**Product:** a folding crop-spraying quadcopter that carries 20 L, run from a battery pack.

**Who and why**
- Spraying contractors and farm co-operatives buy it through dealers and compare it on hectares a day and on repairs.
- One person drives it to the field in a pickup, opens it, fills it by hand and swaps packs all day.

**Targets**
- Payload: 20 L, 20 kg.
- Mass with pack, tank empty: 32 kg.
- Hover with a full tank: 7 minutes on one pack, 5.8 kW on average.
- A loaded hover takes at most 60% of full thrust.
- Spray: 10 L/min in total at 1.5 bar, with drop size adjustable in flight from 50 to 300 microns.
- Folded by hand, blades on: within 1,300 x 1,200 mm in plan.

**Must fit**
- The pack that dealers already stock: 52.22 V, 13 Ah, 6 kg, case 270 x 150 x 250 mm, 302 mm over its side ribs, contacts underneath.
- Sprayer filler caps with a 105 mm thread.

**Safety**
- It refuses to start with an arm not locked or with more than 20 kg in the tank.
- People fill until it runs over; even then it must stay within the thrust limit.
- It senses obstacles and its height over the crop, and holds straight lanes.

**Environment and service**
- Rain, dust, farm chemicals, sun, 0 to 40 °C, rinsed with a hose.
- Tank and strainers come off for washing without tools.
- Blades, arms and pumps can be changed at a dealer's bench.

**Volume and cost**
- 20,000 a year.
- A middle-priced product: cost counts on every piece, but a failure in the season costs the buyer more.

**Our means**
- We assemble and test in-house, with a machine shop. Regional suppliers offer moulding, sheet metal, casting, forging, tube work, composites, rubber, extrusion, electronics and coating.

---

**What hovering costs**

The pack holds 52.22 x 13 = 679 Wh, so seven minutes allow 5.8 kW. At the target mass, 32 + 20 = 52 kg, each rotor lifts 128 N. The ideal power of a rotor falls as its diameter grows. With 1,372 mm rotors it is 3.0 kW for all four, 52% of what the pack gives. With 1,000 mm rotors it is 4.2 kW, or 72%; after motor losses of some 15% the blades would need a figure of merit of 0.85, which I can't expect. So I take 1,372 mm. That fixes the span: the motors stand 1,752 mm apart in front, 1,570 mm behind and 1,428 mm fore and aft, which leaves about 50 mm between front and rear tips.

The motors are direct-drive outrunners of 48 rpm/V, with no gearbox to seal. They give 60 / (2π x 48) = 0.2 N m per ampere, so the 15 N m that I estimate at full thrust takes 75 A. The controllers are rated 77 A; that is too close for an estimate, so the current has to be measured on a thrust stand. Four at once draw 308 A, the two atomizers 11 A and the cable board 4 A: 323 A, and the pack's connector carries 320 A. The controllers must therefore be limited to 76 A each, which isn't set yet.

**Where pack and liquid go**

Both the pack and the filler are reached from above at every landing. Stacked, one would have to come off to reach the other, so they stand in line: the pack 203 mm ahead of the rotors' middle, the liquid about 90 mm behind it. Their moments, 1.2 and 1.8 kg m, largely cancel, and the nose electronics help.

The frame is four extruded 6061 beams, 50 x 25 x 2.3 mm with inner webs, joined by four cast corners. It rises 17 degrees toward the nose. Sawn extrusions need only holes, and the webs keep the through-bolts from crushing the section.

**Arms that fold**

Arms that fold downward would strike the ground: the joints stand about 440 and 600 mm high, and the motor sits 755 mm out. So they swing sideways, the rear pair first by 131 degrees, then the front pair by 118 degrees back over them.

Full thrust, estimated at 269 N a rotor, bends the joint with 269 x 0.755 = 203 N m. The tube is 48 x 1.5 mm in 6061-T6. At the root bolt's holes the moment is 189 N m; if the tube bore it without help from the bonded socket, its net section of 2,100 mm³ would see 90 MPa, a third of its yield; fatigue at the holes' edges has still to be worked out. Carbon tube would save about 0.2 kg an arm. I choose aluminium for its price, and pay in mass.

Each arm root turns on a 10 mm hardened pin in two bronze bushes. On the far side of the joint a 5 mm stainless hook draws it shut over an eccentric catch, which is turned to take up play. A spring drives the lever home, a ball detent holds it at both ends, and a detector sees the hook only in its last 3 degrees. That gives the start interlock its signal. Disc springs on the pin brake the folded arm. Hose and leads lie in four open turns inside the tube, which store the length that folding draws out.

Corners, roots, motor mounts, bases and bells are die-cast in A380. At 80,000 arm sets a year the dies pay, and little more than seats, holes and ears is cut. In return each shape needs draft, even walls and a clear way out of the die.

**Blades, rain and heat**

The blades are injection-moulded in PPS with 40% glass. Glass-filled nylon would soften as it takes up water; PPS hardly takes up any. They fold on M8 bolts between two stamped plates. The speed controllers sit on the arms under the rotors, so the downwash cools their finned cases and the three phase leads stay short. Case and lid close on a gasket, and each lead enters by a sealed plug.

**A tank that can't be badly overfilled**

The tank is blown HDPE, 2.4 mm in nominal wall, with no hole under the liquid but its neck. A moulded roof is welded in 110 mm above the frame's middle, and its seam marks 20 L. Above it the shell goes on as a dry hood with grip, lid and filler. The roof's throat runs up through the hood, round the basket strainer, which hangs above the liquid. The hood costs about half a kilogram. Full to the brim the tank takes an estimated 22.4 L. It stands on four 50 kg load cells, which weigh each fill, so that the flight controller can refuse to start above 20 kg.

**Making drops**

Fixed nozzles tie drop size to pressure and flow. Spinning discs set it by speed, so I hang one atomizer under each rear motor. Bringing 5 L/min to the rim of a 62 mm disc at 14,000 rpm takes 0.083 x 1,466 x 0.031² = 0.12 N m; the motor is rated 0.16.

A pump with a shaft seal would sooner or later leak chemicals into its motor. Mine drives a magnet through a closed cup. The 39 mm impeller reaches 18.4 m/s at 9,000 rpm; half of ρu² is 1.7 bar. The two pumps hang under a sump with the strainer in it, each feeding its own atomizer through a two-channel flow meter.

**Legs, nose and wiring**

Two bent 22 x 2 mm tube hoops form the skids, joined by two braces; the rear one carries the downward radar. The nose holds bought units: flight, radio and spray modules on a stamped deck, the cameras on the moulded tub below it, and the scanning radar and two positioning antennas on the cover above. A power board under the pack feeds the arms. The arms' bus leads have five-way plugs, which fit none of the sockets that carry 12 V.

**Building and servicing it**

Motors, controllers and stalks are built on the bench, then whole arms. The frame is bolted up, then come the legs, pack bay, load cells and arms, then nose and tail. The power board's cover is the last one to close, once arms, nose and tail are plugged in. The tank drops in, and blades and pack finish it. For washing, two turns on each of four thumb screws free the tank once its hoses and cable are undone; four more release the sump and its strainer.

**Check against the brief**

- Payload 20 L: to be tested by filling; the roof's height is set for it.
- Mass 32 kg: missed. I add up 36.7 kg, still to be weighed. Carbon arms would win back about 0.8 kg. The other 3.9 kg has no cheap cure, so I ask the buyer: will this mass do, or is a dearer, lighter airframe wanted?
- Seven minutes: to be tested, and doubtful once a reserve is kept. At 56.7 kg the ideal power is 3.4 kW, so pack to air must reach 59%, and the pack is then empty. It would fall, so the flight controller, not yet set up for it, must keep it below 30 m and land it by itself when a tenth of the pack is left. That is 68 Wh, or 42 seconds at 5.8 kW, and coming down at 1 m/s takes 30 at most; that the pack still gives full current so low is to be tested. The reserve costs 0.7 minutes or raises the 59% to 66%, for which the blades would need a figure of merit of 0.78. At 52 kg, 58% would do even with that reserve, so what I ask the buyer about mass is also about minutes.
- Thrust: 139 of 269 N is 52%, and 54% brim-full; to be tested, since both rest on the thrust estimate.
- Flow, pressure and drop size: to be tested, as is the atomizer motor's heat.
- Folded size: met, 1,115 mm by about 1,000 mm with the blades laid back, against 1,300 x 1,200 mm. Only washer friction holds the blades, so four straps must come in the box: for the road, one goes round each arm's tube and its two blades.
- Pack: drawn to fit; to be tested. Its ribs, 302 mm across, have 0.25 mm of play a side between the guides, so the bent tray's tolerance has to be worked out, and a stocked pack tried on contacts and latch. 105 mm cap: met, the filler ring's thread is 105 mm.
- Start interlocks, obstacle sensing and lane keeping: sensors are fitted; behaviour to be tested.
- Rain, dust, chemicals, sun, rinsing with a hose and 0 to 40 °C: to be tested.
- Washing without tools: met for the tank's and sump's screws; that the hose unions open by hand is to be tested. Bench repair: met, as blades, arms and pumps are screwed on.
- Cost: not costed; every piece has to be priced at 20,000 aircraft a year before release.

The weakest piece is the corner casting: I estimate 150 MPa at full thrust against a yield of about 160, so it goes on a rig first. If it breaks, the aircraft falls, so it needs a margin of 1.5, which is missed: where the stress peaks it must get 1.4 times the section modulus, for 107 MPa, and it gets heavier. Where that metal can go, clear of hook and leads and still free to leave the die, has to be worked out. The arms should ring near 10 Hz, which the rotors pass while starting. Signal plugs of one size can still be swapped among themselves. With a lock's lead, a wrong swap could leave that lock unreported, so the leads that carry lock signals must get plugs coded by ribs, which fit no other kind of socket.

The model below doesn't have the stronger corners, the coded plugs or the straps yet; they and the buyer's answer on the mass hold up its release.

design.py (build123d, millimetres) builds the pieces and their assembly, and ends with product, the parts list, where each made piece names the folder of its shop programs. Its other words: bodies: what moves as one, the first standing still; joins: how the copies of a body hold; joints: a tree, each at 0 in the pose drawn; stops: copies that meet at the end of a range; followers: pushed along until they touch; springs: their two ends; cables: drawn only; order: each copy with the way it comes from, and how far; show: about six seconds of the product at work; limbs: a latch, tab or flap that bends as part of its piece; yearly: how many are made in a year; spec: the ratings, loads, sizes and flows of such a product; drives: what moves each axis; tools: tool points with their payload; balances: it walks, flies, swims or balances. Part 1 of 4:

FILE: design.py
"""Folding crop-spraying quadcopter, 20 L. x to its right, y toward its nose, z up from the floor."""

import functools
import math

from build123d import *


X, Y, Z = Vector(1, 0, 0), Vector(0, 1, 0), Vector(0, 0, 1)
SIDES = (1, -1)
FLIP = Rot(180, 0, 0)
DRAFT = 1.5
CROWN = 0.02  # slope of blown faces that run along the mould's pull
CLEAR = {3: 3.4, 4: 4.5, 5: 5.5, 6: 6.6}  # ISO 273 clearance holes
CORE = {3: 2.5, 4: 3.3, 5: 4.2, 6: 5, 10: 8.5}  # tap drills
WASHER_6, WIDE_WASHER_6, THICK_WASHER_6, WASHER_8 = (6.4, 12, 1.6), (6.4, 18, 1.6), (6.4, 17, 3), (8.4, 16, 1.6)  # ISO 7089, ISO 7093, DIN 6340, ISO 7089

# Rotors and arms: x and y of the right motor, the arm's heading and rise, the roll of its motor and of its hinge, and its fold
FRONT_ARM = dict(x=876, y=714, heading=29, rise=-6.5, roll=8, hinge_roll=0, fold=118)
REAR_ARM = dict(x=785, y=-714, heading=-40, rise=5.5, roll=-1, hinge_roll=-1, fold=131)
MOTOR_HEIGHT, MOTOR_ABOVE_ARM = 585, 75
ARM_LENGTH, ARM_D, ARM_WALL, ARM_START, ARM_OVERHANG = 755, 48, 1.5, 6, 42
ROTOR_D = 1372
ROTOR_ANGLES = (30, 24, 142, 168)  # from each arm: front right, front left, rear left, rear right

# Centre frame; u runs up its slope and w square to it
FRAME_HEIGHT, FRAME_SLOPE = 498, 17
BEAM_W, BEAM_H, BEAM_WALL, BEAM_R = 25, 50, 2.3, 3
BEAM_WEB, SIDE_WEBS, CROSS_WEBS = 1.6, (5.6,), (7.5, 16.5)
FRAME_HALF, FRAME_REAR, FRAME_FRONT = 185, -245, 375  # outer faces
SIDE_BEAM_SPAN, CROSS_BEAM_HALF = (-178, 316), 145
BEAM_X = FRAME_HALF - BEAM_W / 2
CROSS_BOLTS = [(x, s * 12) for x in (130, 100) for s in SIDES]  # x, w
COVER_BOLT_X, COVER_BOLT_W, HARNESS_HOLE = 45, 12, 24
WING_T, WING_EDGE = 6, 12
CROSS_WING_T, WING_FILLETS, WING_POCKET, POCKET_STEP = 7, (3, 10), 30, 1
CROSS_END_GAP, SIDE_END_GAP, BAY_R, BAY_LEAN, WING_TAPER = 4, 2, 6, 3, 5  # lean and taper in degrees
REAR_WING_BOLT, TRAY_BOLTS = -72, (240, 185)  # u

# Arm hinge: X along the arm, Y toward the side that it folds to
PIVOT = (12, 38)
PIN_D, PIN_L, PIN_THREAD, BUSH_D, BUSH_L, BUSH_FLANGE = 10, 65, 13, 12, 16, 2
THRUST_D, THRUST_L, DISC_SPRING = 14, 10.5, (10.2, 23, 1.25)
KNUCKLE_R, KNUCKLE_HALF, EAR_IN, EAR_OUT = 10.5, 19, 21, 28
FLANK_L, FLANK_T, FOLD_LEDGE = 41, 6, 25
CUP_Y, CUP_HALF, CUP_PLATE = (-38, 28), 29, 5
CABLE_WAY, CUP_WALL, CUP_FILLET, CATCH_WALL, SOCKET_ROOM = 36, 6, 5, 6, 24
ROOT_D, ROOT_L, ROOT_BORE, ROOT_BOLT_X, ROOT_BOSS = 56, 70, 48.2, 54, 29.5
LEVER_X, CATCH_X, DETENT_X, STOP_PIN_X = 16, -15, 42, 54
LEVER_T, LEVER_L, LEVER_SWING, SHOULDER_D, SHOULDER_L, NYLON_T = 5, 90, 40, 14, 8.5, 1.6
CATCH_THREAD, CATCH_THROW, PIVOT_THREAD, HOOK_TOP, HOOK_DWELL, HOOK_UNDER = 18, 0.6, 12, 15.5, 15, 30  # the dwell in degrees
DETENT_D, DETENT_L, DETENT_BALL, DETENT_HOLE = 10, 12, 8, 6.5
DETENT_SEAT = math.sqrt(DETENT_BALL ** 2 - DETENT_HOLE ** 2) / 2
SPRING_WIRE, SPRING_R, SPRING_TURNS, SPRING_PITCH, SPRING_BEND, SPRING_LEG, SPRING_HOLE, SPRING_PRELOAD = 2, 11.5, 3.25, 2.1, 4, 4, 2.8, 40
SPRING_REACH, SPRING_LEAD = math.hypot(SPRING_R, SPRING_BEND), math.degrees(math.atan2(SPRING_BEND, SPRING_R))
DETECTOR_AT, DETECTOR_L, DETECTOR_PITCH = (-23.5, 13.3), 16, 0.5  # along the arm and up

# Motor mount and motor; heights from the arm's axis
MOUNT_SPAN, MOUNT_HALF, MOUNT_TOP, MOUNT_WALL, MOUNT_DECK, CLAMP_GAP = (-52, 40), 31.5, 31, 3.5, 5, 0.5
CLAMP_SCREWS = [(x, s * 37) for x in (-40, 28) for s in SIDES]
CLAMP_FLANGE, CAP_FOOT, HOSE_WAY, PHASE_X, PHASE_WAY = 6, -36, 24, -36.5, 17.5
CAP_FEET, CROSS_PIN_X, CROSS_PIN_Z = [(0, s * 28) for s in SIDES], 28, -32
MOTOR_PCD, BASE_SQUARE, BASE_FLANGE, BASE_BOSS, BASE_H, BASE_HUB, BASE_LIP = 60, 57, 5, 14, 50, 39.94, 29
BEARING = (15, 32, 9)  # 6002
BEARING_Z, BEARING_SPRING = (30, 70), (26.5, 31.6, 2)
STATOR_D, STATOR_H, YOKE_D = 100, 33, 113
BELL_Z, BELL_D, BELL_H, BELL_ROOF, BELL_SEAT, BELL_NOSE, BELL_TOP, BELL_VENTS = 58, 121, 30, 3.5, 22, 21, 42, 8
SHAFT_PRESS, SHAFT_HEAD, SHAFT_HEAD_H, SHAFT_SCREW_WAY = 15.03, 19, 4, 13
HUB_Z = BELL_Z + BELL_TOP
HUB_PCD, CLAMP_T, CLAMP_R, CLAMP_END_R, BLADE_PIVOT, BLADE_HOLE = 36, 5, 28, 17, 46, 8.2
BLADE_ROOT_R, BLADE_ROOT_T, BLADE_WASHER_T, SLEEVE_D = 18, 12, 1, 10
CLAMP_SPACE = BLADE_ROOT_T + 2 * BLADE_WASHER_T
BLADE_Z = HUB_Z + CLAMP_T + CLAMP_SPACE / 2
BLADE_L, BLADE_CONING = ROTOR_D / 2 - BLADE_PIVOT, 1
# from the pivot, chord, leading edge, pitch angle, thickness, camber
BLADE_ROWS = [(32, 32, 16, 0, 6, 0), (60, 40, 20, 6, 6, 1), (105, 70, 30, 15, 6, 3), (165, 95, 38, 16, 5.8, 5), (250, 97, 38, 13, 5.5, 5),
              (360, 82, 32, 10.5, 5.2, 4), (470, 65, 25, 9, 5, 3), (560, 50, 17, 8, 4.6, 2), (615, 36, 8, 7, 3.4, 1), (BLADE_L, 20, -1, 7, 2.4, 0.5)]
BLADE_PROFILE = ((0, 0), (0.05, 0.62), (0.14, 0.95), (0.26, 1), (0.45, 0.8), (0.7, 0.26), (1, 0))  # shares of chord and thickness

# Motor pod: height, inboard end, outboard end, half width
POD_UPPER = [(0, -76, 88, 73), (16, -75, 85, 72), (36, -71, 76, 68), (56, -65, 65, 64)]
POD_LOWER = [(0, -76, 88, 73), (-14, -74, 84, 70), (-28, -68, 72, 62), (-38, -58, 56, 50)]
POD_WALL, POD_LUG, POD_NOTCH, POD_GATE_X = 2, 3, 8.4, 6
POD_SCREWS = [(80, 0), (-34, 59), (-34, -59)]
POD_DRAINS, POD_DRAIN_D = [(35, 33), (35, -33), (-53, 0)], 4  # at the floor's lowest point on each front arm and on the rear ones

# Speed controller: Z from the tube's axis toward the fins
ESC_X, ESC_L, ESC_W, ESC_R = 587, 180, 82, 8
ESC_SCREWS = [(a * 82, b * 33) for a in SIDES for b in SIDES]
ESC_LID_T, ESC_GASKET_T, ESC_SQUEEZED, ESC_DEPTH, ESC_WALL, ESC_FLANGE, ESC_FIN_H, ESC_FINS = 1.5, 1, 0.8, 17, 2.5, 6, 6, 7
ESC_RIM = ARM_D / 2 + ESC_LID_T + ESC_SQUEEZED
ESC_PORT_X, ESC_PORT_D, ESC_SOCKET_D, ESC_SOCKET_L, ESC_SOCKET_FOOT = 50, 24, 21, 16, 24
SUPPLY_PLUG_D, PHASE_PLUG_D, PLUG_IN, PLUG_OUT = 18, 16, 10, 10
ESC_BOARD, ESC_BOARD_BOSS = (132, 70, 1.6), 2
ESC_BOARD_SCREWS = [(a * 62, b * 26) for a in SIDES for b in SIDES]
SUPPLY_POLES, PHASE_POLES = {"plus": (0, 4.2), "minus": (0, -4.2)}, {"U": (-2.4, 4.2), "V": (4.8, 0), "W": (-2.4, -4.2)}
ESC_TERMINALS = {name: (side * ESC_PORT_X + x, y) for side, leads in ((-1, SUPPLY_POLES | {"bus": (-6.5, 0), "outlet": (6.5, 0)}), (1, PHASE_POLES)) for name, (x, y) in leads.items()}
ESC_COVER_CROWN, ESC_COVER_WALL, ESC_COVER_LUG = 29, 2, 3
ESC_PAD = (40, 16, 4)

# Atomizer stalk: height, middle along the arm, radius
STALK_ROWS = [(-38, 0, 17), (-66, -5, 17), (-95, -13, 18), (-125, -28, 26), (-158, -48, 29), (-186, -58, 28)]
STALK_WALL, STALK_END, STALK_EAR = 2.5, -198, 6
STALK_SCREWS = [(-10, -64), (-50, -138)]
RING_D, RING_H, RING_SPIGOT, RING_POCKET, FEED_R = 54, 10, 51, 4, 19.5
SPINNER_D, SPINNER_L, SPINNER_SCREW_Y, SPINNER_LEAD_D = 28, 40, 9.5, 3.5
VALVE_L, UNION_D, UNION_L = 38, 16, 10
DISC_D, DISC_H, DISC_TEETH, DISC_VANES, DISC_TOP = 62, 12, 24, 6, -13

# Landing gear: u of the socket on the side beam, rake from upright, height of the brace
REAR_LEG, FRONT_LEG = dict(u=-130, rake=-33, brace=225), dict(u=298, rake=23, brace=330)
LEG_D, LEG_WALL, LEG_BEND, LEG_SPLAY = 22, 2, 50, 5
SKID_HEIGHT, SKID_RAMP = 95, 28
TANG_W, TANG_T, TANG_RIB, TANG_BOLT, SOCKET_START, SOCKET_DEPTH, SOCKET_D, SOCKET_BOSS = 26, 6, 11, 15, 72, 44, 29, 16
BRACE_D, BRACE_WALL, BRACE_EYE, BRACE_END, CLIP_WALL, CLIP_SLIT, CLIP_L = 14, 1.5, 26, 8, 3, 2, 26
CLIP_EARS = CLIP_SLIT + 2 * CLIP_WALL
BRACE_PLUG_D, BRACE_PLUG_L, BRACE_PLUG_HEAD = 10.85, 17, 2

# Tank, from the middle of the frame: each face as a point on it and its outward direction, mirrored in x
TANK_WALL, TANK_R, TANK_BLEND, TANK_SEAT, TANK_TOP, TANK_FOOT = 2.4, 14, 6, 45, 263, -183
TANK_CROWN = [((0, 0, TANK_TOP), (CROWN, 0, 1)), ((0, -285, 137), (CROWN, -1, 0.03)), ((160, -282, 137), (1, -0.7, 0.03)), ((203, 0, 210), (1, 0, 0.03)),
              ((0, 98, 250), (CROWN, 1, 0.05)), ((0, 0, 130), (CROWN, 0, -1))]
TANK_BELLY = [((0, -279, 137), (CROWN, -1, -0.05)), ((0, -281, 184), (CROWN, -1, 0.8)), ((0, -273, 22), (CROWN, -1, -0.8)),
              ((164, -276, 137), (1, -1, -0.06)), ((165, -278, 184), (1, -1, 1.5)), ((160, -273, 22), (1, -1, -1.2)),
              ((232, 0, 184), (1, 0, -0.12)), ((232, 0, 184), (1, 0, 1.1)), ((0, 122, 150), (CROWN, 1, 0)), ((0, 122, 184), (CROWN, 1, 1.1)), ((0, 0, 235), (0, 0, 1))]
TANK_UNDERSIDE = [((BEAM_X, 0, TANK_SEAT), (CROWN, 0, -1)), ((192, 0, TANK_SEAT), (1, 0, -0.8))]  # x, u, w
TANK_SHOULDER = [((157, 0, TANK_SEAT), (0.25, 0, -1)), ((0, 116, TANK_SEAT), (CROWN, 0.25, -1)), ((0, -208, TANK_SEAT), (CROWN, -0.7, -1)), ((170, 0, 0), (1, 0, 0)),
                 ((0, 129, 0), (0, 1, 0)), ((0, -221, 0), (0, -1, 0)), ((0, 0, 90), (0, 0, 1)), ((0, 0, 5), (0, 0, -1))]  # x, u, w
TANK_FUNNEL = [((68, 0, -148), (1, 0, -0.05)), ((0, -82, -148), (CROWN, -1, -0.9)), ((0, 64, -148), (CROWN, 1, 0.5)), ((0, 0, -172), (0, 0, -1)),
               ((0, 0, 60), (0, 0, 1)), ((0, -240, 0), (0, -1, 0))]
TANK_COLLAR = [((83, 0, 0), (1, 0, 0)), ((0, 83, 0), (CROWN, 1, 0)), ((0, -84, 0), (CROWN, -1, 0)), ((0, 0, TANK_FOOT), (CROWN, 0, -1)),
               ((83, 0, -145), (1, 0, 0.6)), ((0, 83, -145), (CROWN, 1, 1)), ((0, 0, -90), (0, 0, 1))]
TANK_PADS = [(0, 92, 182, 236, -290), (0, 76, 188, 200, -296), (64, 5, 124, 140, -283), (-64, 5, 124, 140, -283)]  # middle, half width, from, to, face
MOUTH_Y, MOUTH, MOUTH_TOP, NECK_R, NECK_END = -42, (146, 93), 284.3, 68, -191
TANK_SEAM = 110  # the roof's edge is welded flush between tank and hood, and its line marks 20 L
ROOF_WALL, HOOD_WALL = 2.2, 1.5
HOOD_FOOT = TANK_SEAM + ROOF_WALL
ROOF_TOP, ROOF_PLAY, ROOF_LIP_T, ROOF_LIP_H = 119, 0.5, 1.4, 3
THROAT_TOP, THROAT_R, THROAT_FOOT_R, THROAT_GLAND, THROAT_CORD, THROAT_SQUEEZE = 272.5, 61.3, 6, 5, 2, 0.23
HOOD_DRAIN_X, HOOD_DRAIN_Z, HOOD_DRAIN_D = 150, 117, 4
LID_L, LID_W, LID_R, LID_RIM, LID_TOP, LID_WALL, LID_GASKET_T = 320, 214, 26, 266, 290, 2.5, 5
LID_SCREWS = [(a * 138, b * 85) for a in SIDES for b in SIDES]
FILLER_WELL, FILLER_DEPTH, FILLER_HOLE, FILLER_THREAD, FILLER_PCD = 150, 14, 116, 105, 132
FILLER_SPIGOT = FILLER_HOLE - 0.6
BREATHER_D = 6
NUT_HOLE, NUT_HEAD = 9, 3.1  # M6 closed rivet nuts
CELL_SEATS, CELL_BOLTS = ((-160, 1), (95, -1)), (60, 74)  # u of the loaded end and the way to the fixed one
TANK_PAD, TANK_CHEEK, CELL_W, CELL_SCREW, CELL_STOP = (64, 27, 3), (32, 4, 13), 20, 10, 0.4
CELL_H = TANK_SEAT - TANK_PAD[2] - BEAM_H / 2
THUMB_COLLAR, THUMB_SINK = 10, 1.5  # DIN 464 M5

# Sump and pumps; heights from the sump's underside
SUMP_H, SUMP_WALL, SUMP_FLOOR_R, SUMP_SEAL_R, SUMP_SCREW, SUMP_FLANGE, SUMP_RIBS = 97, 2.5, 67, 72, 64, 4, 12
STRAINER_Z, STRAINER_KEY, SUMP_CORD, SUMP_GLAND = 73.5, 2.5, 5, 91
SUMP_SQUARE, SPIGOT_L, WELD_LIP, INSERT_D, INSERT_L = 156, 20, 5, 6, 8
PUMP_X, PUMP_SCREW, PUMP_SQUARE, PUMP_HEAD_H, PUMP_CHAMBER, PUMP_FLANGE = 30, 21.5, 56, 17, 43, 3
PUMP_INLET, OUTLET_X, OUTLET_Z, OUTLET_END, OUTLET_SEAL, CAN_D, CAN_END, IMPELLER_D, IMPELLER_VANES = 14, 11, -9, 44, 39, 25, -43, 39, 6
SPINDLE_D, SPINDLE_L, SPINDLE_GRIP, SPINDLE_FOOT, SPINDLE_SEAT, SPIDER_END = 4, 36, 0.04, CAN_END + 1.5, CAN_END + 6.5, -8.9
IMPELLER_FOOT, IMPELLER_BACK, IMPELLER_MAGNET = SPINDLE_SEAT + 0.3, -14.2, (10, 20, 20)
CARBON_BORE, CARBON_D, CARBON_L, CARBON_FLANGE = 4.06, 6, 8, (10, 2)
METER_SCREWS, GUARD_SCREWS, FLOAT_AT = [(-2, 52), (24, 52)], [(30, -42), (-30, -42)], (0, -39)
METER_Y, METER_SIZE, ADAPTER_H = 59, (96, 50, 24), 18
GUARD_ROWS = [(0, 66, 52), (-42, 68, 54), (-82, 92, 58), (-132, 94, 60)]  # height, half width, half depth
GUARD_WALL, GUARD_FRONT = 2.2, 30

# Pack bay
PACK_VOLTS, ROTOR_AMPS = 52.22, 77
PACK_PLUG, PACK_BLADES, PACK_SIGNALS, PACK_PIN_D = (56, 26), (-21, -15.5, -10, 10, 15.5, 21), [(0, 5), (0, -5)], 2.8
PACK_PINS = [(x, y) for x in PACK_BLADES for y in (0, 5, -5, 10, -10)] + PACK_SIGNALS
POLE_X, POLE_Y, POLE_D = 5, 5.5, 4.8  # pins of an XT90 socket
PACK_Y, PACK_SIZE, PACK_RIB, PACK_RIB_H = 203, (270, 150, 250), (151, 20), 180
TRAY_Z, TRAY_T, TRAY_BEND, TRAY_FLOOR, TRAY_SIDE, TRAY_H = 455, 2, 3, (290, 130), 86, 130
TRAY_HALF = FRAME_HALF - BEAM_W
GUIDE_SCREWS, GUIDE_W, GUIDE_T, GUIDE_PLAY, PLUG_PLAY = (22, 66), 36, 3, 0.25, 0.8
POWER_BOARD, POWER_STANDOFF, PLUG_WINDOW = (180, 84, 2.4), 10, (64, 34)
POWER_SCREWS = [(a * 55, b * 36) for a in SIDES for b in SIDES]
POWER_PLUGS = [(80, 16), (-80, 16), (-80, -16), (80, -16)]
POWER_SOCKETS = {"bus": (60, 16), "detector": (60, 0), "link": (60, -16), "tail light": (-60, -16), "supply": (-31, 0)}  # on the board
FEED_PLUG, FEED_PINS, FEED_PIN_D, SIGNAL_DROP = (22, 10.2, 5.2), [(0, 2.5), (0, -2.5)], 1.9, 14  # XT30
POWER_COVER, POWER_COVER_SCREWS, COVER_PORT = (220, 96, 38), [(a * 85, b * 58) for a in SIDES for b in SIDES], (60, 32)
FOAM_T, FOAM_GAP = 2, 1.4  # gaskets, free and squeezed
POWER_D, PHASE_D, SIGNAL_D, FEED_D, SPRAY_D, HOSE_D, SEAL_GRIP = 6.5, 4.5, 3, 5, 6, 10, 0.3

# Nose; from the middle of the deck's top
NOSE_Y, DECK_Z, DECK_T, SHELL_WALL = 450, 644, 2, 2.2
NOSE_OUTLINE = [(214, -118), (214, 8), (100, 116)]
NOSE_H, PLINTH_H, RADAR_Y, RADAR_D, RADAR_H, RADAR_SEAM, RADAR_PCD = 52, 101, 28, 105, 104, 84, 70
ANTENNA_AT, ANTENNA_D, ANTENNA_H = (166, -24), 40, 46
NOSE_SCREWS = [(s * x, y) for x, y in ((140, -76), (60, 78)) for s in SIDES]
TUB_HALF, TUB_FRONT, TUB_DEPTH, TUB_WALL, TUB_FLANGE = 80, 108, 68, 3, 15
TUB_SCREWS = [(s * 88, y) for y in (-50, 30, 90) for s in SIDES]
CABLE_BOARD, CABLE_BOARD_Y, CABLE_BOARD_BOSS = (120, 70, 1.6), -12, 8
CABLE_BOARD_SCREWS = [(a * 54, b * 29) for a in SIDES for b in SIDES]
CABLE_SOCKETS = {"spray": (0, -25), "load cells": (18, -25), "bus": (30, -25), "detector": (42, -25), "supply": (0, -11), "link": (15, -11), "rear radar": (-15, -11),
                 "spray module": (-32, -11), "radio": (32, -11), "avionics": (-10, 0), "radar": (12, 0), "spotlight": (34, 0), "stereo": (-12, 29), "camera": (0, 29)}
HARNESS_LANES = {"spray": (0, -7), "load cells": (6, -6), "bus": (8, -1), "detector": (8, 4), "supply": (0, 1), "link": (3, 7), "rear radar": (-3, 7)}
MODULES = {"Avionics": (0, 44, 90, 60, 28), "Radio module": (88, -10, 64, 56, 24), "Spray module": (-88, -10, 64, 56, 24)}  # x, y, length, width, height
DECK_WINDOW, LAMP_AT, LINK_AT, CAMERA_Y, UNIT_SCREW = (0, -26, 84, 44), (128, 40), (40, -80), 58, 18

# Tail cover: x, u, w
TAIL_FACES = [((0, -316, 0), (0, -1, 0.3)), ((105, -316, 0), (0.06, -1, 0.3)), ((0, -304, 40), (0, -0.4, 1)), ((0, -324, -34), (0, -0.04, -1)),
              ((260, 0, 0), (1, 0, 0)), ((0, -200, 0), (0, 1, 0))]
TAIL_SCOOPS = [[((0, -308, 28), (0, 0.75, -0.66)), ((88, -308, 28), (0.25, 0.75, -0.66))], [((0, -323, -23), (0, 0.75, 0.5)), ((88, -323, -23), (0.4, 0.75, 0.5))]]
TAIL_TRIM = [((0, -258, 0), (0, 1, 0)), ((208, -310, 21), (0.6, 0.76, -0.23)), ((210, -310, 0), (1, 0.05, 0))]
REAR_RADAR, SADDLE_X, SADDLE_SCREW = (126, 44, 80), 48, 14


# ---------------------------------------------------------------- places

def facing(point, way):
    """A place whose z points along way."""
    return Plane(Vector(point), z_dir=Vector(way)).location


def spot(place, x=0, y=0, z=0):
    return (place * Pos(x, y, z)).position


def way(place, direction):
    return spot(place, *direction) - place.position


def ring_of(pcd, count=4, start=45):
    return [(pcd / 2 * math.cos(math.radians(start + k * 360 / count)), pcd / 2 * math.sin(math.radians(start + k * 360 / count))) for k in range(count)]


def corners(a, b):
    return [(i * a, j * b) for i in SIDES for j in SIDES]


def tan(degrees):
    return math.tan(math.radians(degrees))


def arm_place(arm, side):
    """The middle of the hinge's joint face: X along the arm, Z along the motor shaft."""
    turn = Rot(0, 0, 90 - side * (90 - arm["heading"])) * Rot(0, -arm["rise"], 0) * Rot(side * arm["roll"], 0, 0)
    return Pos(side * arm["x"], arm["y"], MOTOR_HEIGHT) * turn * Pos(-ARM_LENGTH, 0, -MOTOR_ABOVE_ARM)


def tang_place(leg, side):
    """The middle of a leg socket's tang on the corner's wing: X down the leg, Z outward."""
    down = Vector(0, 0, -1).rotate(Axis.X, leg["rake"])
    return Plane(spot(FRAME, side * (FRAME_HALF + WING_T), leg["u"]), x_dir=down, z_dir=X * side).location


SLOPE = Rot(FRAME_SLOPE, 0, 0)
TANK = Pos(0, 0, FRAME_HEIGHT)
FRAME = TANK * SLOPE
STATIONS = [(FRONT_ARM, 1), (FRONT_ARM, -1), (REAR_ARM, -1), (REAR_ARM, 1)]
HANDS = (-1, 1, -1, 1)  # the sense in which each arm folds; its rotor turns the other way
ARMS = [arm_place(*station) for station in STATIONS]
TWISTS = [Rot(side * (arm["hinge_roll"] - arm["roll"]), 0, 0) for arm, side in STATIONS]
ROOTS = [arm * twist for arm, twist in zip(ARMS, TWISTS)]
HINGES = [root * FLIP if hand < 0 else root for root, hand in zip(ROOTS, HANDS)]
LEVERS = [h * Pos(LEVER_X, CUP_Y[0] - NYLON_T - LEVER_T / 2, 0) * Rot(90 * hand, 0, 0) for h, hand in zip(HINGES, HANDS)]
LEVER_SEAT = facing((LEVER_X, CUP_Y[0], 0), -Y)
CATCH_FACE = Pos(0, CUP_Y[0], 0) * Rot(0, 0, DRAFT) * Rot(90, 0, 0)
CATCH_SEAT = CATCH_FACE * Pos(CATCH_X, 0) * Rot(0, 0, 30)
DETECTOR_SEATS = [CATCH_FACE * Pos(DETECTOR_AT[0], hand * DETECTOR_AT[1]) for hand in HANDS]
DETECTORS = [h * seat for h, seat in zip(HINGES, DETECTOR_SEATS)]
DETENTS = [h * facing((DETENT_X, CUP_Y[0], 0), -Y) for h in HINGES]
ESCS = [arm * Pos(ESC_X, 0, 0) * Rot(-90 * hand, 0, 0) for arm, hand in zip(ARMS, HANDS)]
ESC_BOARD_AT = Pos(0, 0, ESC_RIM + ESC_DEPTH - ESC_BOARD_BOSS) * FLIP
SUPPLY_PORT, PHASE_PORT = (ESC_BOARD_AT * Pos(x, 0, ESC_BOARD[2]) for x in (-ESC_PORT_X, ESC_PORT_X))
MOTORS = [arm * Pos(ARM_LENGTH, 0, 0) for arm in ARMS]
ROTORS = [motor * Rot(0, 0, angle) for motor, angle in zip(MOTORS, ROTOR_ANGLES)]
BLADES = [[rotor * Rot(0, 0, turn) * Pos(BLADE_PIVOT, 0, BLADE_Z) for turn in (0, 180)] for rotor in ROTORS]
ATOMIZERS = [motor * Pos(STALK_ROWS[-1][1], 0, STALK_END) for motor in MOTORS[2:]]
SOCKET_ON_TANG = Pos(SOCKET_START, 0, TANG_T) * Rot(0, -LEG_SPLAY, 0)
LEGS = [(leg, side) for side in SIDES for leg in (REAR_LEG, FRONT_LEG)]
SOCKETS = [tang_place(*leg) * SOCKET_ON_TANG for leg in LEGS]
CROSS_BEAMS = [FRAME * Pos(0, FRAME_FRONT - BEAM_W / 2, 0), FRAME * Pos(0, FRAME_REAR + BEAM_W / 2, 0) * Rot(0, 0, 180)]
CELLS = [FRAME * Pos(side * BEAM_X, u, BEAM_H / 2) * Rot(0, 0, 90 * toward) for side in SIDES for u, toward in CELL_SEATS]
LID = TANK * Pos(0, MOUTH_Y, LID_TOP)
LID_SEAT = TANK_TOP - CROWN * LID_SCREWS[0][0] + NUT_HEAD - LID_TOP
FILLER = LID * Pos(0, 0, -FILLER_DEPTH)
SUMP = TANK * Pos(0, 0, NECK_END - WELD_LIP - SUMP_H)
PUMPS = [SUMP * Pos(side * PUMP_X, 0, 0) for side in (-1, 1)]
METER = SUMP * Pos(OUTLET_X, METER_Y, 0)
FEET = [FRAME * Pos(side * (BEAM_X + CELL_W / 2), u, BEAM_H / 2 + CELL_H) * Plane(origin=(0, 0, 0), x_dir=Y * side, z_dir=X * side).location for side in SIDES for u, _ in CELL_SEATS]
TANK_NUTS = [LID * Pos(x, y, LID_SEAT) for x, y in LID_SCREWS]
TRAY = Pos(0, PACK_Y, TRAY_Z)
TRAY_HOLES = [(p.Y, p.Z) for p in (spot(TRAY.inverse() * FRAME, 0, u) for u in TRAY_BOLTS)]
GUIDES = [TRAY * Plane((side * (TRAY_HALF - TRAY_T), 0, TRAY_T), x_dir=-Y * side, z_dir=-X * side).location for side in SIDES]
POWER = TRAY * Pos(0, 0, -POWER_STANDOFF) * FLIP
COVER = TRAY * Pos(0, 0, -FOAM_GAP)
LEAD_SEALS = [COVER * Rot(0, 0, turn) * Pos(POWER_COVER[0] / 2, 0) for turn in (0, 180)]
NOSE = Pos(0, NOSE_Y, DECK_Z)
TUB = NOSE * Pos(0, 0, -DECK_T)
TUB_BACK = TUB.inverse() * FRAME * Pos(0, FRAME_FRONT, 0) * Rot(-90, 0, 0)
TUB_FACE = Pos(0, TUB_FRONT, 0) * Rot(-90 - FRAME_SLOPE, 0, 0) * Pos(0, 26, 0)
CABLE_HUB = TUB * Pos(0, CABLE_BOARD_Y, TUB_WALL + CABLE_BOARD_BOSS - TUB_DEPTH)
CAMERA = TUB * Pos(0, CAMERA_Y, -TUB_DEPTH)
CAMERA_DROP = 28
RADAR = NOSE * Pos(0, RADAR_Y, PLINTH_H)
ANTENNAS = [NOSE * Pos(side * ANTENNA_AT[0], ANTENNA_AT[1], NOSE_H) for side in SIDES]


def clip_place(socket, leg, side):
    """A brace's clip on its leg: Z down the leg, X toward the other side."""
    down = way(socket, X)
    middle = socket.position + down * ((leg["brace"] - socket.position.Z) / down.Z)
    return Plane(middle, x_dir=(down * down.X - X) * side, z_dir=down).location


CLIPS = [clip_place(socket, *leg) for socket, leg in zip(SOCKETS, LEGS)]
BRACE_EYES = [spot(clip, BRACE_EYE, -(CLIP_EARS + BRACE_D) / 2) for clip in CLIPS[:2]]
BRACES = [Plane((0, eye.Y, eye.Z), x_dir=X, z_dir=way(clip, Y)).location for eye, clip in zip(BRACE_EYES, CLIPS)]
REAR_RADAR_AT = Pos(BRACES[0].position)


def hoop_corners(side):
    """The hoop's middle line from the rear socket to the front one, with its bends taken as sharp."""
    ends = []
    for leg, inward in ((REAR_LEG, 1), (FRONT_LEG, -1)):
        socket = tang_place(leg, side) * SOCKET_ON_TANG
        down, half = way(socket, X), math.radians(90 - abs(leg["rake"]) - SKID_RAMP) / 2
        low = 0.15 + LEG_D / 2 + LEG_BEND - LEG_BEND / math.sin(half) * math.sin(half + math.radians(SKID_RAMP))
        toe = socket.position + down * ((low - socket.position.Z) / down.Z)
        knee = Vector(toe.X + (SKID_HEIGHT - low) * down.X / down.Z, toe.Y + inward * (SKID_HEIGHT - low) / tan(SKID_RAMP), SKID_HEIGHT)
        ends.append([socket.position, toe, knee])
    return ends[0] + ends[1][::-1]


def bends_of(points, radius):
    """For each corner of a line: where its bend starts and ends, the ways in and out, and its angle."""
    bends = []
    for a, b, c in zip(points, points[1:], points[2:]):
        into, out = (b - a).normalized(), (c - b).normalized()
        angle = into.get_angle(out)
        bends.append((b - into * radius * tan(angle / 2), b + out * radius * tan(angle / 2), into, out, angle))
    return bends


# ---------------------------------------------------------------- features

def cut(*solids):
    add(list(solids), mode=Mode.SUBTRACT)


def turned(profile, at=Location()):
    """A body of revolution about z from (radius, z) points."""
    return at * Solid.revolve(Face(Wire.make_polygon([(r, 0, z) for r, z in profile])), 360, Axis.Z)


def peg(d, z0, z1, draft=0.0, at=Location()):
    """A round boss or pin, d across at z0, that narrows toward z1 by the draft."""
    return turned([(0, z0), (d / 2, z0), (d / 2 - abs(z1 - z0) * tan(draft), z1), (0, z1)], at)


def pegs(points, d, z0, z1, draft=0.0):
    return [peg(d, z0, z1, draft, Pos(x, y)) for x, y in points]


def outline(points, r=0.0):
    face = Face(Wire.make_polygon([(x, y, 0) for x, y in points]))
    face = face if face.normal_at().Z > 0 else Face(Wire.make_polygon([(x, y, 0) for x, y in points[::-1]]))
    return face.fillet_2d(r, face.vertices()) if r else face


def oblong(length, width, r=0.0):
    return outline([(length / 2, width / 2), (-length / 2, width / 2), (-length / 2, -width / 2), (length / 2, -width / 2)], r)


def prism(face, z0, z1, draft=0.0, at=Location()):
    """The face at z0, carried to z1 and narrowing by the draft."""
    body = Solid.extrude_taper(face, Z * abs(z1 - z0), draft) if draft else Solid.extrude(face, Z * abs(z1 - z0))
    return at * Pos(0, 0, z0) * (body if z1 > z0 else body.mirror(Plane.XY))


def slab(length, width, r, z0, z1, draft=0.0, at=Location()):
    """A block with round corners, of that size at z0, that narrows toward z1 by the draft."""
    if draft < 0:
        grown = abs(z1 - z0) * tan(-draft)
        return slab(length + 2 * grown, width + 2 * grown, r and r + grown, z1, z0, -draft, at)
    return prism(oblong(length, width, r), z0, z1, draft, at)


def faceted(faces, inset=0.0, r=0.0):
    """The body within the faces and their mirror images in x, its edges rounded to r, made smaller all round by inset."""
    body = Solid.make_box(1200, 1200, 1200, Plane((-600, -600, -600)))
    for point, normal in faces:
        (x, y, z), (a, b, c) = point, normal
        for side in SIDES if a else (1,):
            out = Vector(side * a, b, c).normalized()
            body = body.split(Plane(Vector(side * x, y, z) - out * (r or inset), z_dir=out), Keep.BOTTOM)
    return body.offset_3d([], r - inset, kind=Kind.ARC) if r else body


def hole(at, along, d, depth, **more):
    return dict(at=Vector(at), along=Vector(along), d=d, depth=depth, **more)


def tapped(at, along, size, thread, depth):
    return hole(at, along, CORE[size], depth, tap=size, tap_depth=thread)


def drill(holes):
    """Drilled holes with their points, threads, reamed sizes and countersinks."""
    for h in holes:
        place, r = facing(h["at"], h["along"]), h.get("ream", h["d"]) / 2
        cut(turned([(0, 0), (r, 0), (r, h["depth"]), (0, h["depth"] + r / tan(59))], place))
        if "tap" in h:
            cut(peg(h["tap"], 0, h["tap_depth"], at=place))
        if "countersink" in h:
            cut(turned([(0, 0), (h["countersink"] / 2, 0), (0, h["countersink"] / 2)], place))


# ---------------------------------------------------------------- tank and covers

def sloped(faces):
    return [(spot(SLOPE, *point), spot(SLOPE, *normal)) for point, normal in faces]


def tank_pad(middle, half, low, high, face, inset):
    """A raised grip or rib on the tank's back."""
    faces = [((0, face, low), (CROWN * (not middle), -1, 0.03)), ((half, face, 0), (1, -1.5, 0)), ((0, face, high), (CROWN * 2 * (not middle), -1.5, 1)),
             ((0, face, low), (CROWN * 2 * (not middle), -1.5, -1)), ((0, face + 22, 0), (0, 1, 0))]
    return Pos(middle, face, 0) * Rot(0, 0, math.copysign(2, middle) if middle else 0) * Pos(0, -face, 0) * faceted(faces, inset, 8)


def tank_belly(inset, *ends):
    return faceted(TANK_BELLY + sloped(TANK_UNDERSIDE) + list(ends), inset, TANK_R)


@functools.cache
def blown_shell(inset=0.0, past=0.0):
    """Tank and hood as they are blown, before they are cut apart; both necks run on by past."""
    mouth = Face(Wire([Edge.make_ellipse(MOUTH[0] - inset, MOUTH[1] - inset)]))
    with BuildPart() as body:
        add(tank_belly(inset))
        for shape in (faceted(TANK_CROWN, inset, TANK_R), faceted(sloped(TANK_SHOULDER), inset, 8), faceted(TANK_FUNNEL, inset, TANK_R + 4), faceted(TANK_COLLAR, inset, TANK_R - 2),
                      prism(mouth, TANK_TOP - 20, MOUTH_TOP + past, at=Pos(0, MOUTH_Y)), peg(2 * (NECK_R - inset), NECK_END - past, TANK_FOOT + 10),
                      *(tank_pad(*pad, inset) for pad in TANK_PADS)):
            add(shape)
            fillet(body.edges(Select.NEW).sort_by(Axis((0, 0, 0), (1, 2, 3))), TANK_BLEND + inset)
    return body.part


def make_tank():
    """Translucent blown HDPE, with no hole under the liquid but its neck. With the sump it holds the rated 20 L up to its roof, and 22.4 L to the brim;
    the load cells weigh each fill, and with more than 20 kg the flight controller refuses to start."""
    with BuildPart() as tank:
        add(blown_shell())
        cut(blown_shell(TANK_WALL, 1))
        split(bisect_by=Plane.XY.offset(TANK_SEAM), keep=Keep.BOTTOM)
    return tank.part


def belly_section(inset, z):
    return Pos(0, 0, -z) * tank_belly(inset).split(Plane.XY.offset(z), Keep.TOP).faces().sort_by(Axis.Z)[0]


def roof_body(inset=0.0):
    """The roof's crown with its throat."""
    step, r = HOOD_WALL + ROOF_PLAY, THROAT_R + (THROAT_TOP - TANK_SEAM) * tan(0.7)
    with BuildPart() as body:
        add(tank_belly(step + inset, ((0, 0, ROOF_TOP + step), (CROWN, 0, 1))))
        add(peg(2 * (r - inset), TANK_SEAM, THROAT_TOP - THROAT_GLAND * bool(inset), 1 if inset else 0.7, Pos(0, MOUTH_Y)))
        fillet(body.edges(Select.NEW), THROAT_FOOT_R + inset)
    return body.part


def make_tank_roof():
    """Hot-plate welded between tank and hood, it closes the tank at 20 L; its lip centres it in the one, and its crown in the other.
    Air leaves by its throat, whose gland holds an O-ring on a ledge. A puller through the filler ring draws the throat up onto the spigot"""
    gland = FILLER_SPIGOT / 2 + (1 - THROAT_SQUEEZE) * THROAT_CORD
    with BuildPart() as roof:
        add(tank_belly(0))
        split(bisect_by=Plane.XY.offset(HOOD_FOOT), keep=Keep.BOTTOM)
        add(roof_body())
        cut(roof_body(ROOF_WALL))
        split(bisect_by=Plane.XY.offset(TANK_SEAM))
        outer, inner = (belly_section(TANK_WALL + ROOF_PLAY + t, TANK_SEAM - ROOF_LIP_H) for t in (0, ROOF_LIP_T))
        add(prism(outer - inner, TANK_SEAM - ROOF_LIP_H, TANK_SEAM))
        cut(turned([(0, -THROAT_GLAND), (gland - 0.02, -THROAT_GLAND), (gland + 0.02, -1.5), (gland + 0.7, 0), (0, 0)], Pos(0, MOUTH_Y, THROAT_TOP)))
    return roof.part


def hood_holes():
    (_, front, _), _ = TANK_BELLY[8]
    drains = [hole((side * HOOD_DRAIN_X, front - CROWN * HOOD_DRAIN_X, HOOD_DRAIN_Z), -Y, HOOD_DRAIN_D, 2) for side in SIDES]
    return [hole(spot(TANK.inverse() * nut), way(nut, -Z), NUT_HOLE, 12) for nut in TANK_NUTS] + drains


def make_tank_hood():
    """The shell's upper part. It carries grip and lid and holds no liquid; two holes in its front vent and drain it."""
    with BuildPart() as hood:
        add(blown_shell())
        cut(blown_shell(HOOD_WALL, 1))
        split(bisect_by=Plane.XY.offset(HOOD_FOOT))
        drill(hood_holes())
    return hood.part


def make_tank_foot():
    """Hot-plate welded under the tank, it spreads a load cell's force into both walls. Y is up, Z outward.
    Its cheek drops over a thumb screw, whose collar then sinks into it: two turns free the tank."""
    (length, width, thick), (cheek, wall, depth), drop = TANK_PAD, TANK_CHEEK, CELL_SCREW - CELL_H
    with BuildPart() as foot:
        ends = []
        for z in (0, wall - width):
            low, high, half = -z * tan(0.6), thick + CROWN * (z + CELL_W / 2), length / 2 + z * tan(1)
            ends.append(Wire.make_polygon([(-half, low, z), (half, low, z), (half, high, z), (-half, high, z)]))
        add(Solid.make_loft(ends, ruled=True))
        side = [(length / 2, thick + CROWN * CELL_W / 2), (length / 2, 0), (cheek / 2, -depth), (5, -depth), (2.7, drop - 3.5), (2.7, drop)]
        add(prism(outline(side + [(-x, y) for x, y in side[::-1]]), 0, wall, 1))
        cut(peg(5.6, wall, 0, 0.6, Pos(0, drop)), peg(THUMB_COLLAR + 0.4, wall, wall - THUMB_SINK, at=Pos(0, drop)))
    return foot.part


def make_tank_outlet():
    """Hot-plate welded to the tank's neck. Its spigot gives the sump's O-ring a seat without a seam, and its flange closes the gland."""
    r, bore, screws = NECK_R, NECK_R - 4.4, corners(SUMP_SCREW, SUMP_SCREW)
    with BuildPart() as outlet:
        add(slab(SUMP_SQUARE, SUMP_SQUARE, 14, 0, SUMP_FLANGE, DRAFT))
        add(turned([(0, -SPIGOT_L), (r - 1.4, -SPIGOT_L), (r - 0.17, 4 - SPIGOT_L), (r, 0), (r + 0.6, 0), (r + 0.5, WELD_LIP),
                    (r - TANK_WALL - 0.4, WELD_LIP), (r - TANK_WALL - 0.8, WELD_LIP + 2), (0, WELD_LIP + 2)]))
        add(pegs(screws, 13, SUMP_FLANGE, INSERT_L + 3.5, DRAFT))
        cut(peg(2 * bore, WELD_LIP + 2, -SPIGOT_L, -DRAFT), *pegs(screws, INSERT_D, 0, INSERT_L + 1.5, 0.6))
    return outlet.part


def lid_body(inset=0.0):
    with BuildPart() as body:
        add(slab(LID_L - 2 * inset, LID_W - 2 * inset, LID_R - inset, LID_RIM - LID_TOP, -inset, 4))
        fillet(body.edges().group_by(Axis.Z)[-1], 4 - inset)
        cut(peg(FILLER_WELL + 2 * inset, 1, -FILLER_DEPTH - inset, 3), *pegs(LID_SCREWS, 16 + 2 * inset, 1, LID_SEAT - 1, DRAFT))
    return body.part


def make_tank_lid():
    with BuildPart() as lid:
        add(lid_body())
        cut(lid_body(LID_WALL))
        add(pegs(LID_SCREWS, 19, LID_SEAT + 4, LID_SEAT, DRAFT))
        cut(*pegs(LID_SCREWS, CLEAR[6], 0, LID_SEAT), peg(FILLER_HOLE, 0, -30), *pegs(ring_of(FILLER_PCD), CLEAR[4], 0, -30))
    return lid.part


def make_lid_gasket():
    with BuildPart() as gasket:
        with BuildSketch():
            Ellipse(MOUTH[0] + 4, MOUTH[1] + 4)
            Ellipse(MOUTH[0] - 7, MOUTH[1] - 7, mode=Mode.SUBTRACT)
        extrude(amount=LID_GASKET_T)
    return gasket.part


def make_sump():
    """Takes the tank's outlet, its O-ring and the strainer, and comes off by four thumb screws; the pumps hang under its floor."""
    r, w, top = SUMP_FLOOR_R, SUMP_WALL, SUMP_H - SUMP_FLANGE
    bosses = [(side * PUMP_X + x, y) for side in SIDES for x, y in corners(PUMP_SCREW, PUMP_SCREW)] + METER_SCREWS + GUARD_SCREWS
    with BuildPart() as sump:
        add(turned([(0, 0), (r - 2, 0), (r, 2), (r + 1.5, STRAINER_Z - 3.5), (r + 4.2, STRAINER_Z - 0.5), (r + 4.5, SUMP_GLAND - 4), (r + 7.4, SUMP_GLAND - 1.5), (r + 7.5, top), (0, top)]))
        add(slab(SUMP_SQUARE, SUMP_SQUARE, 14, SUMP_H, top, DRAFT))
        rib = Solid.make_loft([(Pos(r + out / 2 - 1, 0, z) * oblong(out + 2, t)).outer_wire() for z, out, t in ((6, 3, 1.3), (top, 10, 3.2))])
        with PolarLocations(0, SUMP_RIBS, 15):
            add(rib)
        cut(turned([(0, w), (r - w - 1.5, w), (r - w, w + 1.5), (r - 1, STRAINER_Z), (NECK_R + 0.6, STRAINER_Z), (NECK_R + 0.8, SUMP_GLAND), (SUMP_SEAL_R - 0.04, SUMP_GLAND),
                    (SUMP_SEAL_R + 0.04, SUMP_H - 1.2), (SUMP_SEAL_R + 1, SUMP_H), (0, SUMP_H)]))
        add([*pegs(bosses, 7.4, w, 15, 1), slab(3, STRAINER_KEY, 0, STRAINER_Z, STRAINER_Z + 2.6, at=Pos(NECK_R - 0.2, 0))])
        cut(*pegs(bosses, 2.9, 0, 13, 0.6), *pegs([(PUMP_X, 0), (-PUMP_X, 0)], PUMP_INLET, 0, w), *pegs([FLOAT_AT], 8.4, 0, w))
        cut(*pegs(corners(SUMP_SCREW, SUMP_SCREW), CLEAR[6], top, SUMP_H))
    return sump.part


def guard_body(inset=0.0):
    rows = [(z - inset * (not k), a - 1.1 * inset, b - inset) for k, (z, a, b) in enumerate(GUARD_ROWS)]
    return Solid.make_loft([(Pos(0, 0, z) * oblong(2 * a, 2 * b, 14 - inset)).outer_wire() for z, a, b in rows], ruled=True)


GUARD_TRIM = [((0, GUARD_FRONT, 0), (0, 1, -0.05))]


def make_pump_guard():
    """Shields the pumps from behind and from both sides."""
    with BuildPart() as guard:
        add(guard_body())
        cut(guard_body(GUARD_WALL))
        add(faceted(GUARD_TRIM), mode=Mode.INTERSECT)
        cut(slab(2 * PUMP_X + PUMP_SQUARE + 3, 100, 5, 0, -3, at=Pos(0, 20)), slab(22, 40, 6, 0, -GUARD_WALL, at=Pos(0, FLOAT_AT[1] + 12)))
        cut(*pegs(GUARD_SCREWS, 3.9, 0, -3))
    return guard.part


TAIL_WELLS = [Pos(side * COVER_BOLT_X, FRAME_REAR, COVER_BOLT_W) * Rot(90, 0, 0) for side in SIDES]
TAIL_LIGHT = Pos(0, -269, 54) * Rot(math.degrees(math.atan(0.4)), 0, 0)
TAIL_HOLES = [hole(spot(TAIL_LIGHT, x), way(TAIL_LIGHT, -Z), d, 5) for x, d in ((-UNIT_SCREW, CLEAR[3]), (0, 6), (UNIT_SCREW, CLEAR[3]))]


def tail_body(inset=0.0):
    """Both rear edges are scooped between the two cheeks."""
    return faceted(TAIL_FACES, inset, 6) - [faceted(scoop, -inset) for scoop in TAIL_SCOOPS]

def make_tail_cover(moulded=False):
    with BuildPart() as cover:
        add(tail_body())
        cut(tail_body(SHELL_WALL))
        add(faceted(TAIL_TRIM), mode=Mode.INTERSECT)
        for well in TAIL_WELLS:
            add(peg(15, 0, 80, -1, well) & tail_body(SHELL_WALL / 2))
            cut(peg(10.6, 3, 80, -1, well), peg(CLEAR[5], 0, 3, at=well))
        drill([] if moulded else TAIL_HOLES)
    return cover.part


def nose_body(inset=0.0):
    (x0, y0), (x1, y1), (x2, y2) = NOSE_OUTLINE
    faces = [((0, 0, NOSE_H), (0, 0, 1)), ((0, y0, 0), (0, -1, 0.25)), ((x0, 0, 0), (1, 0, 0.1)), ((x0, 0, 10), (1, 0, 0.6)),
             ((x1, y1, 0), (y2 - y1, x1 - x2, 70)), ((0, y2, 0), (0, 1, 0.45)), ((0, 0, -20), (0, 0, -1))]
    with BuildPart() as body:
        add(faceted(faces, inset, 8))
        split(bisect_by=Plane.XY.offset(FOAM_GAP))
        add(peg(RADAR_D + 3 - 2 * inset, NOSE_H - 5, PLINTH_H - inset, 4, Pos(0, RADAR_Y)))
        cut(*pegs(NOSE_SCREWS, 9 + 2 * inset, SHELL_WALL - inset, NOSE_H + 1, -1))
    return body.part


def antenna_screws():
    return [(side * ANTENNA_AT[0], ANTENNA_AT[1] + y) for side in SIDES for y in (12, -12)]


def make_nose_cover():
    with BuildPart() as cover:
        add(nose_body())
        cut(nose_body(SHELL_WALL))
        add(pegs(NOSE_SCREWS, 12, FOAM_GAP, 0))
        cut(*pegs(NOSE_SCREWS, CLEAR[4], 0, 3), *pegs(antenna_screws(), CLEAR[3], NOSE_H - 3, NOSE_H))
        cut(*pegs([(side * ANTENNA_AT[0], ANTENNA_AT[1]) for side in SIDES], 9, NOSE_H - 3, NOSE_H))
        with Locations((0, RADAR_Y)):
            cut(peg(20, PLINTH_H - 3, PLINTH_H), *pegs(ring_of(RADAR_PCD), CLEAR[4], PLINTH_H - 3, PLINTH_H))
    return cover.part


def tub_body(inset=0.0):
    faces = [(TUB_BACK.position, way(TUB_BACK, -Z)), (TUB_FACE.position, way(TUB_FACE, Z))]
    faces = [((0, p.Y, p.Z), (0, n.Y, n.Z)) for p, n in faces] + [((TUB_HALF, 0, 0), (1, 0, -0.06)), ((0, 0, -TUB_DEPTH), (0, 0, -1)), ((0, 0, 20), (0, 0, 1))]
    return faceted(faces, inset, 8).split(Plane.XY.offset(-FOAM_GAP), Keep.BOTTOM)


def tub_holes():
    back = [(x, y, CLEAR[5]) for x, y in corners(COVER_BOLT_X, COVER_BOLT_W)] + [(0, 0, HARNESS_HOLE)]
    face = [(2 * UNIT_SCREW, 0, CLEAR[3]), (-2 * UNIT_SCREW, 0, CLEAR[3]), (0, 0, 10)]
    return [hole(spot(TUB_BACK, x, y), way(TUB_BACK, Z), d, 4 + d / 3) for x, y, d in back] + [hole(spot(TUB_FACE, x, y), way(TUB_FACE, -Z), d, 8) for x, y, d in face]


def make_nose_tub(moulded=False):
    """Bolted to the front beam; holds the cable board and carries deck and cameras."""
    bosses = [(x, y + CABLE_BOARD_Y) for x, y in CABLE_BOARD_SCREWS]
    floor = TUB_WALL - TUB_DEPTH
    with BuildPart() as tub:
        add(tub_body())
        add([slab(2 * (TUB_HALF + TUB_FLANGE), 158, 6, -FOAM_GAP, -FOAM_GAP - TUB_WALL, DRAFT, Pos(0, 20)), *pegs(TUB_SCREWS, 9, -FOAM_GAP, 0)])
        cut(tub_body(TUB_WALL))
        add(pegs(bosses, 7, floor, floor + CABLE_BOARD_BOSS, 1))
        cut(*pegs(bosses, 2.4, floor + CABLE_BOARD_BOSS, floor - 0.6), *pegs(TUB_SCREWS, CLEAR[4], 0, -FOAM_GAP - TUB_WALL))
        cut(*pegs([(s * UNIT_SCREW, CAMERA_Y) for s in SIDES], CLEAR[3], floor, -TUB_DEPTH), *pegs([(0, CAMERA_Y)], 10, floor, -TUB_DEPTH))
        drill([] if moulded else tub_holes())
    return tub.part


# ---------------------------------------------------------------- pods, stalks and blades

def along_arm(d, x0, x1, draft=0.0):
    return peg(d, x0, x1, draft, Rot(0, 90, 0))


def gate_relief(at):
    """Room in a rim for the other half's gate mark."""
    return slab(11, 8, 0, -0.3, 0.3, at=at)


def pod_body(rows, inset=0.0):
    """Half a pod with the notches for its screws; the lower half has a floor."""
    up = 1 if rows[-1][0] > 0 else -1
    sections = []
    for k, (z, x0, x1, half) in enumerate(rows):
        less = inset * (1 + (0.04 if up > 0 else 0.07 * k) * k)
        sections.append(Wire([Edge.make_ellipse((x1 - x0) / 2 - less, half - less, Plane(((x0 + x1) / 2, 0, z)))]))
    with BuildPart() as body:
        add(Solid.make_loft(sections))
        if up < 0 and inset:
            split(bisect_by=Plane.XY.offset(rows[-1][0] + inset))
        for x, y in POD_SCREWS:
            notch = Pos(x, y) * Rot(0, 0, math.degrees(math.atan2(y, x))) * Pos(15, 0)
            cut(slab(30 + POD_NOTCH + 2 * inset, POD_NOTCH + 2 * inset, 4 + inset, up * POD_LUG * (1 - inset / POD_WALL), rows[-1][0] + up, -1, notch))
    return body.part


def pod_half(rows):
    with BuildPart() as pod:
        add(pod_body(rows))
        cut(pod_body(rows, POD_WALL))
        cut(along_arm(ARM_D + 0.6, -90, -50), *pegs(POD_SCREWS, CLEAR[3], -POD_LUG, POD_LUG))
        cut(gate_relief(Pos(POD_GATE_X, math.copysign(rows[0][3], -rows[-1][0]))))
        if rows[-1][0] < 0:
            cut(peg(HOSE_WAY, -30, -40), *pegs(CAP_FEET, CLEAR[5], -30, -40), *pegs(POD_DRAINS, POD_DRAIN_D, -30, -40))
    return pod.part


def make_upper_pod():
    return pod_half(POD_UPPER)


def make_lower_pod():
    return pod_half(POD_LOWER)


def esc_cover_body(inset=0.0):
    rim, half = ARM_D / 2, ESC_W / 2
    faces = [((ESC_L / 2, 0, rim), (1, 0, -0.03)), ((0, 0, -ESC_COVER_CROWN), (0, 0, -1)), ((0, 0, rim + 20), (0, 0, 1))]
    faces += [face for s in SIDES for face in (((0, s * half, rim), (0, s, -0.16)), ((0, s * 16, -ESC_COVER_CROWN), (0, s, -1)))]
    with BuildPart() as body:
        add(faceted(faces, inset, ESC_R))
        split(bisect_by=Plane.XY.offset(rim), keep=Keep.BOTTOM)
        for x, y in ESC_SCREWS:
            corner = Pos(x + math.copysign(10, x), y + math.copysign(10, y))
            cut(slab(29 + 2 * inset, 29 + 2 * inset, 4 + inset, rim - ESC_COVER_LUG * (1 - inset / ESC_COVER_WALL), -ESC_COVER_CROWN, -1, corner))
    return body.part


def make_esc_cover():
    """Wraps the arm and draws the controller's case onto it."""
    with BuildPart() as cover:
        add(esc_cover_body())
        cut(esc_cover_body(ESC_COVER_WALL))
        cut(esc_saddle(), *pegs(ESC_SCREWS, CLEAR[4], 0, ARM_D))
    return cover.part


def esc_saddle(more=0.0):
    r = ARM_D / 2 + more
    with BuildPart() as saddle:
        with BuildSketch(Plane.YZ):
            Circle(r)
            Polygon((-r, 0), (r, 0), (r + 0.6, r), (-r - 0.6, r), align=None)
        extrude(amount=ESC_L / 2 + 5, both=True)
    return saddle.part


def stalk_body(inset=0.0):
    z, x, r = STALK_ROWS[-1]
    sections = [Wire([Edge.make_circle(r - inset, Plane((x, 0, z), x_dir=(1, 0, 0)))]) for z, x, r in STALK_ROWS]
    return Solid.make_loft(sections).fuse(Solid.extrude(Face(sections[-1]), Z * (STALK_END - z)))


def stalk_pins(side):
    return [facing((x, 0, z), Y * side) for x, z in STALK_SCREWS]


def stalk_gate(side):
    z, x, r = STALK_ROWS[-1]
    return Vector(x - r, 0, z - 2 + 5 * side)


def stalk_half(side):
    """Hose and motor lead run down between the two halves; the screws' heads lie in the left one."""
    top = STALK_ROWS[0][0]
    with BuildPart() as half:
        add(stalk_body())
        ear = slab(40, 2 * STALK_EAR + 0.84, 0, 0, 40, 1, Pos(0, 0, top) * Rot(-90 * side, 0, 0))
        add(ear & prism(outline([(-13, 0), (13, 0), (6, side * (CAP_FEET[0][1] + 7)), (-6, side * (CAP_FEET[0][1] + 7))], 4), top, top - 10))
        cut(stalk_body(STALK_WALL))
        split(bisect_by=Plane((0, side * 0.02, 0), z_dir=Y * side))
        for pin, depth in zip(stalk_pins(side), (13, 19)):
            add(peg(10 if side > 0 else 6.4, 0.02, 40, -1, pin) & stalk_body(STALK_WALL / 2))
            cut(*([peg(6.2, 3, 40, -1, pin), peg(3.2, 0, 3, at=pin)] if side > 0 else [peg(2.5, 0, depth, 0.6, pin)]))
        cut(*pegs(CAP_FEET, CLEAR[5], top, top - STALK_EAR), gate_relief(Pos(stalk_gate(-side)) * Rot(90, 0, 0)))
        cut(peg(CLEAR[3], 20, 40, at=facing((STALK_ROWS[-1][1], 0, STALK_END + RING_H / 2), Y * side)))
    return half.part


def make_left_stalk_half():
    return stalk_half(1)


def make_right_stalk_half():
    return stalk_half(-1)


def blade_line(row, hand, skin):
    """Points from leading to trailing edge on the upper skin (1), the lower (-1) or the camber line (0)."""
    x, chord, lead, pitch, thick, camber = row
    rise = max(x - BLADE_ROWS[1][0], 0) * tan(BLADE_CONING)
    return [Vector(x, hand * (lead - s * chord), rise + (lead - s * chord) * tan(pitch) + 4 * camber * s * (1 - s) + skin * (0.55 + t * (thick - 1.1) / 2)) for s, t in BLADE_PROFILE]


def blade_spline(points):
    return Edge.make_spline(points, parameters=[(p.Y - points[0].Y) / (points[-1].Y - points[0].Y) for p in points])


def blade(hand):
    """Nose-heavy, its mass at 38% of the chord: wet or dry it is free of flutter to 2,550 rpm, and full thrust takes 1,910."""
    sections = []
    for row in BLADE_ROWS:
        upper, lower = blade_line(row, hand, 1), blade_line(row, hand, -1)
        sections.append(Wire([blade_spline(upper), Edge.make_line(upper[-1], lower[-1]), blade_spline(lower[::-1]), Edge.make_line(lower[0], upper[0])]))
    r, half = BLADE_ROOT_R, BLADE_ROOT_T / 2
    with BuildSketch() as pockets:  # cored root
        with Locations((18, 0)):
            RectangleRounded(2 * r + 31, 2 * r - 5, r - 3.5)
            Rectangle(80, 2.4, mode=Mode.SUBTRACT)
        Circle(BLADE_HOLE / 2 + 3, mode=Mode.SUBTRACT)
        with Locations((0, 0), (15, 0), (32, 0)):
            Rectangle(2, 2 * r, mode=Mode.SUBTRACT)
        fillet(pockets.vertices(), 1)
    with BuildPart() as wing:
        add([slab(2 * r + 36, 2 * r, r - 1, 0, s * half, 1, Pos(18, 0)) for s in SIDES])
        add(Solid.make_loft(sections))
        cut(*(prism(face, s * half, s * 1.8, 2) for face in pockets.faces() for s in SIDES))
        cut(peg(BLADE_HOLE, -half, half))
    return wing.part


def make_ccw_blade():
    return blade(1)


def make_cw_blade():
    return blade(-1)


# ---------------------------------------------------------------- landing gear

def hoop_holes(side):
    return [hole(spot(socket, SOCKET_DEPTH / 2, 0, LEG_D / 2), way(socket, -Z), CLEAR[5], LEG_D + 3) for socket, leg in zip(SOCKETS, LEGS) if leg[1] == side]


def hoop(side):
    points = hoop_corners(side)
    with BuildPart() as tube:
        with BuildLine() as path:
            last = points[0]
            for start, end, into, _, _ in bends_of(points, LEG_BEND):
                Line(last, start)
                TangentArc(start, end, tangent=into)
                last = end
            Line(last, points[-1])
        with BuildSketch(Plane(points[0], z_dir=points[1] - points[0])):
            Circle(LEG_D / 2)
            Circle(LEG_D / 2 - LEG_WALL, mode=Mode.SUBTRACT)
        sweep(path=path.wire())
        drill(hoop_holes(side))
    return tube.part


def make_right_hoop():
    return hoop(1)


def make_left_hoop():
    return hoop(-1)


TANG = SOCKET_ON_TANG.inverse()
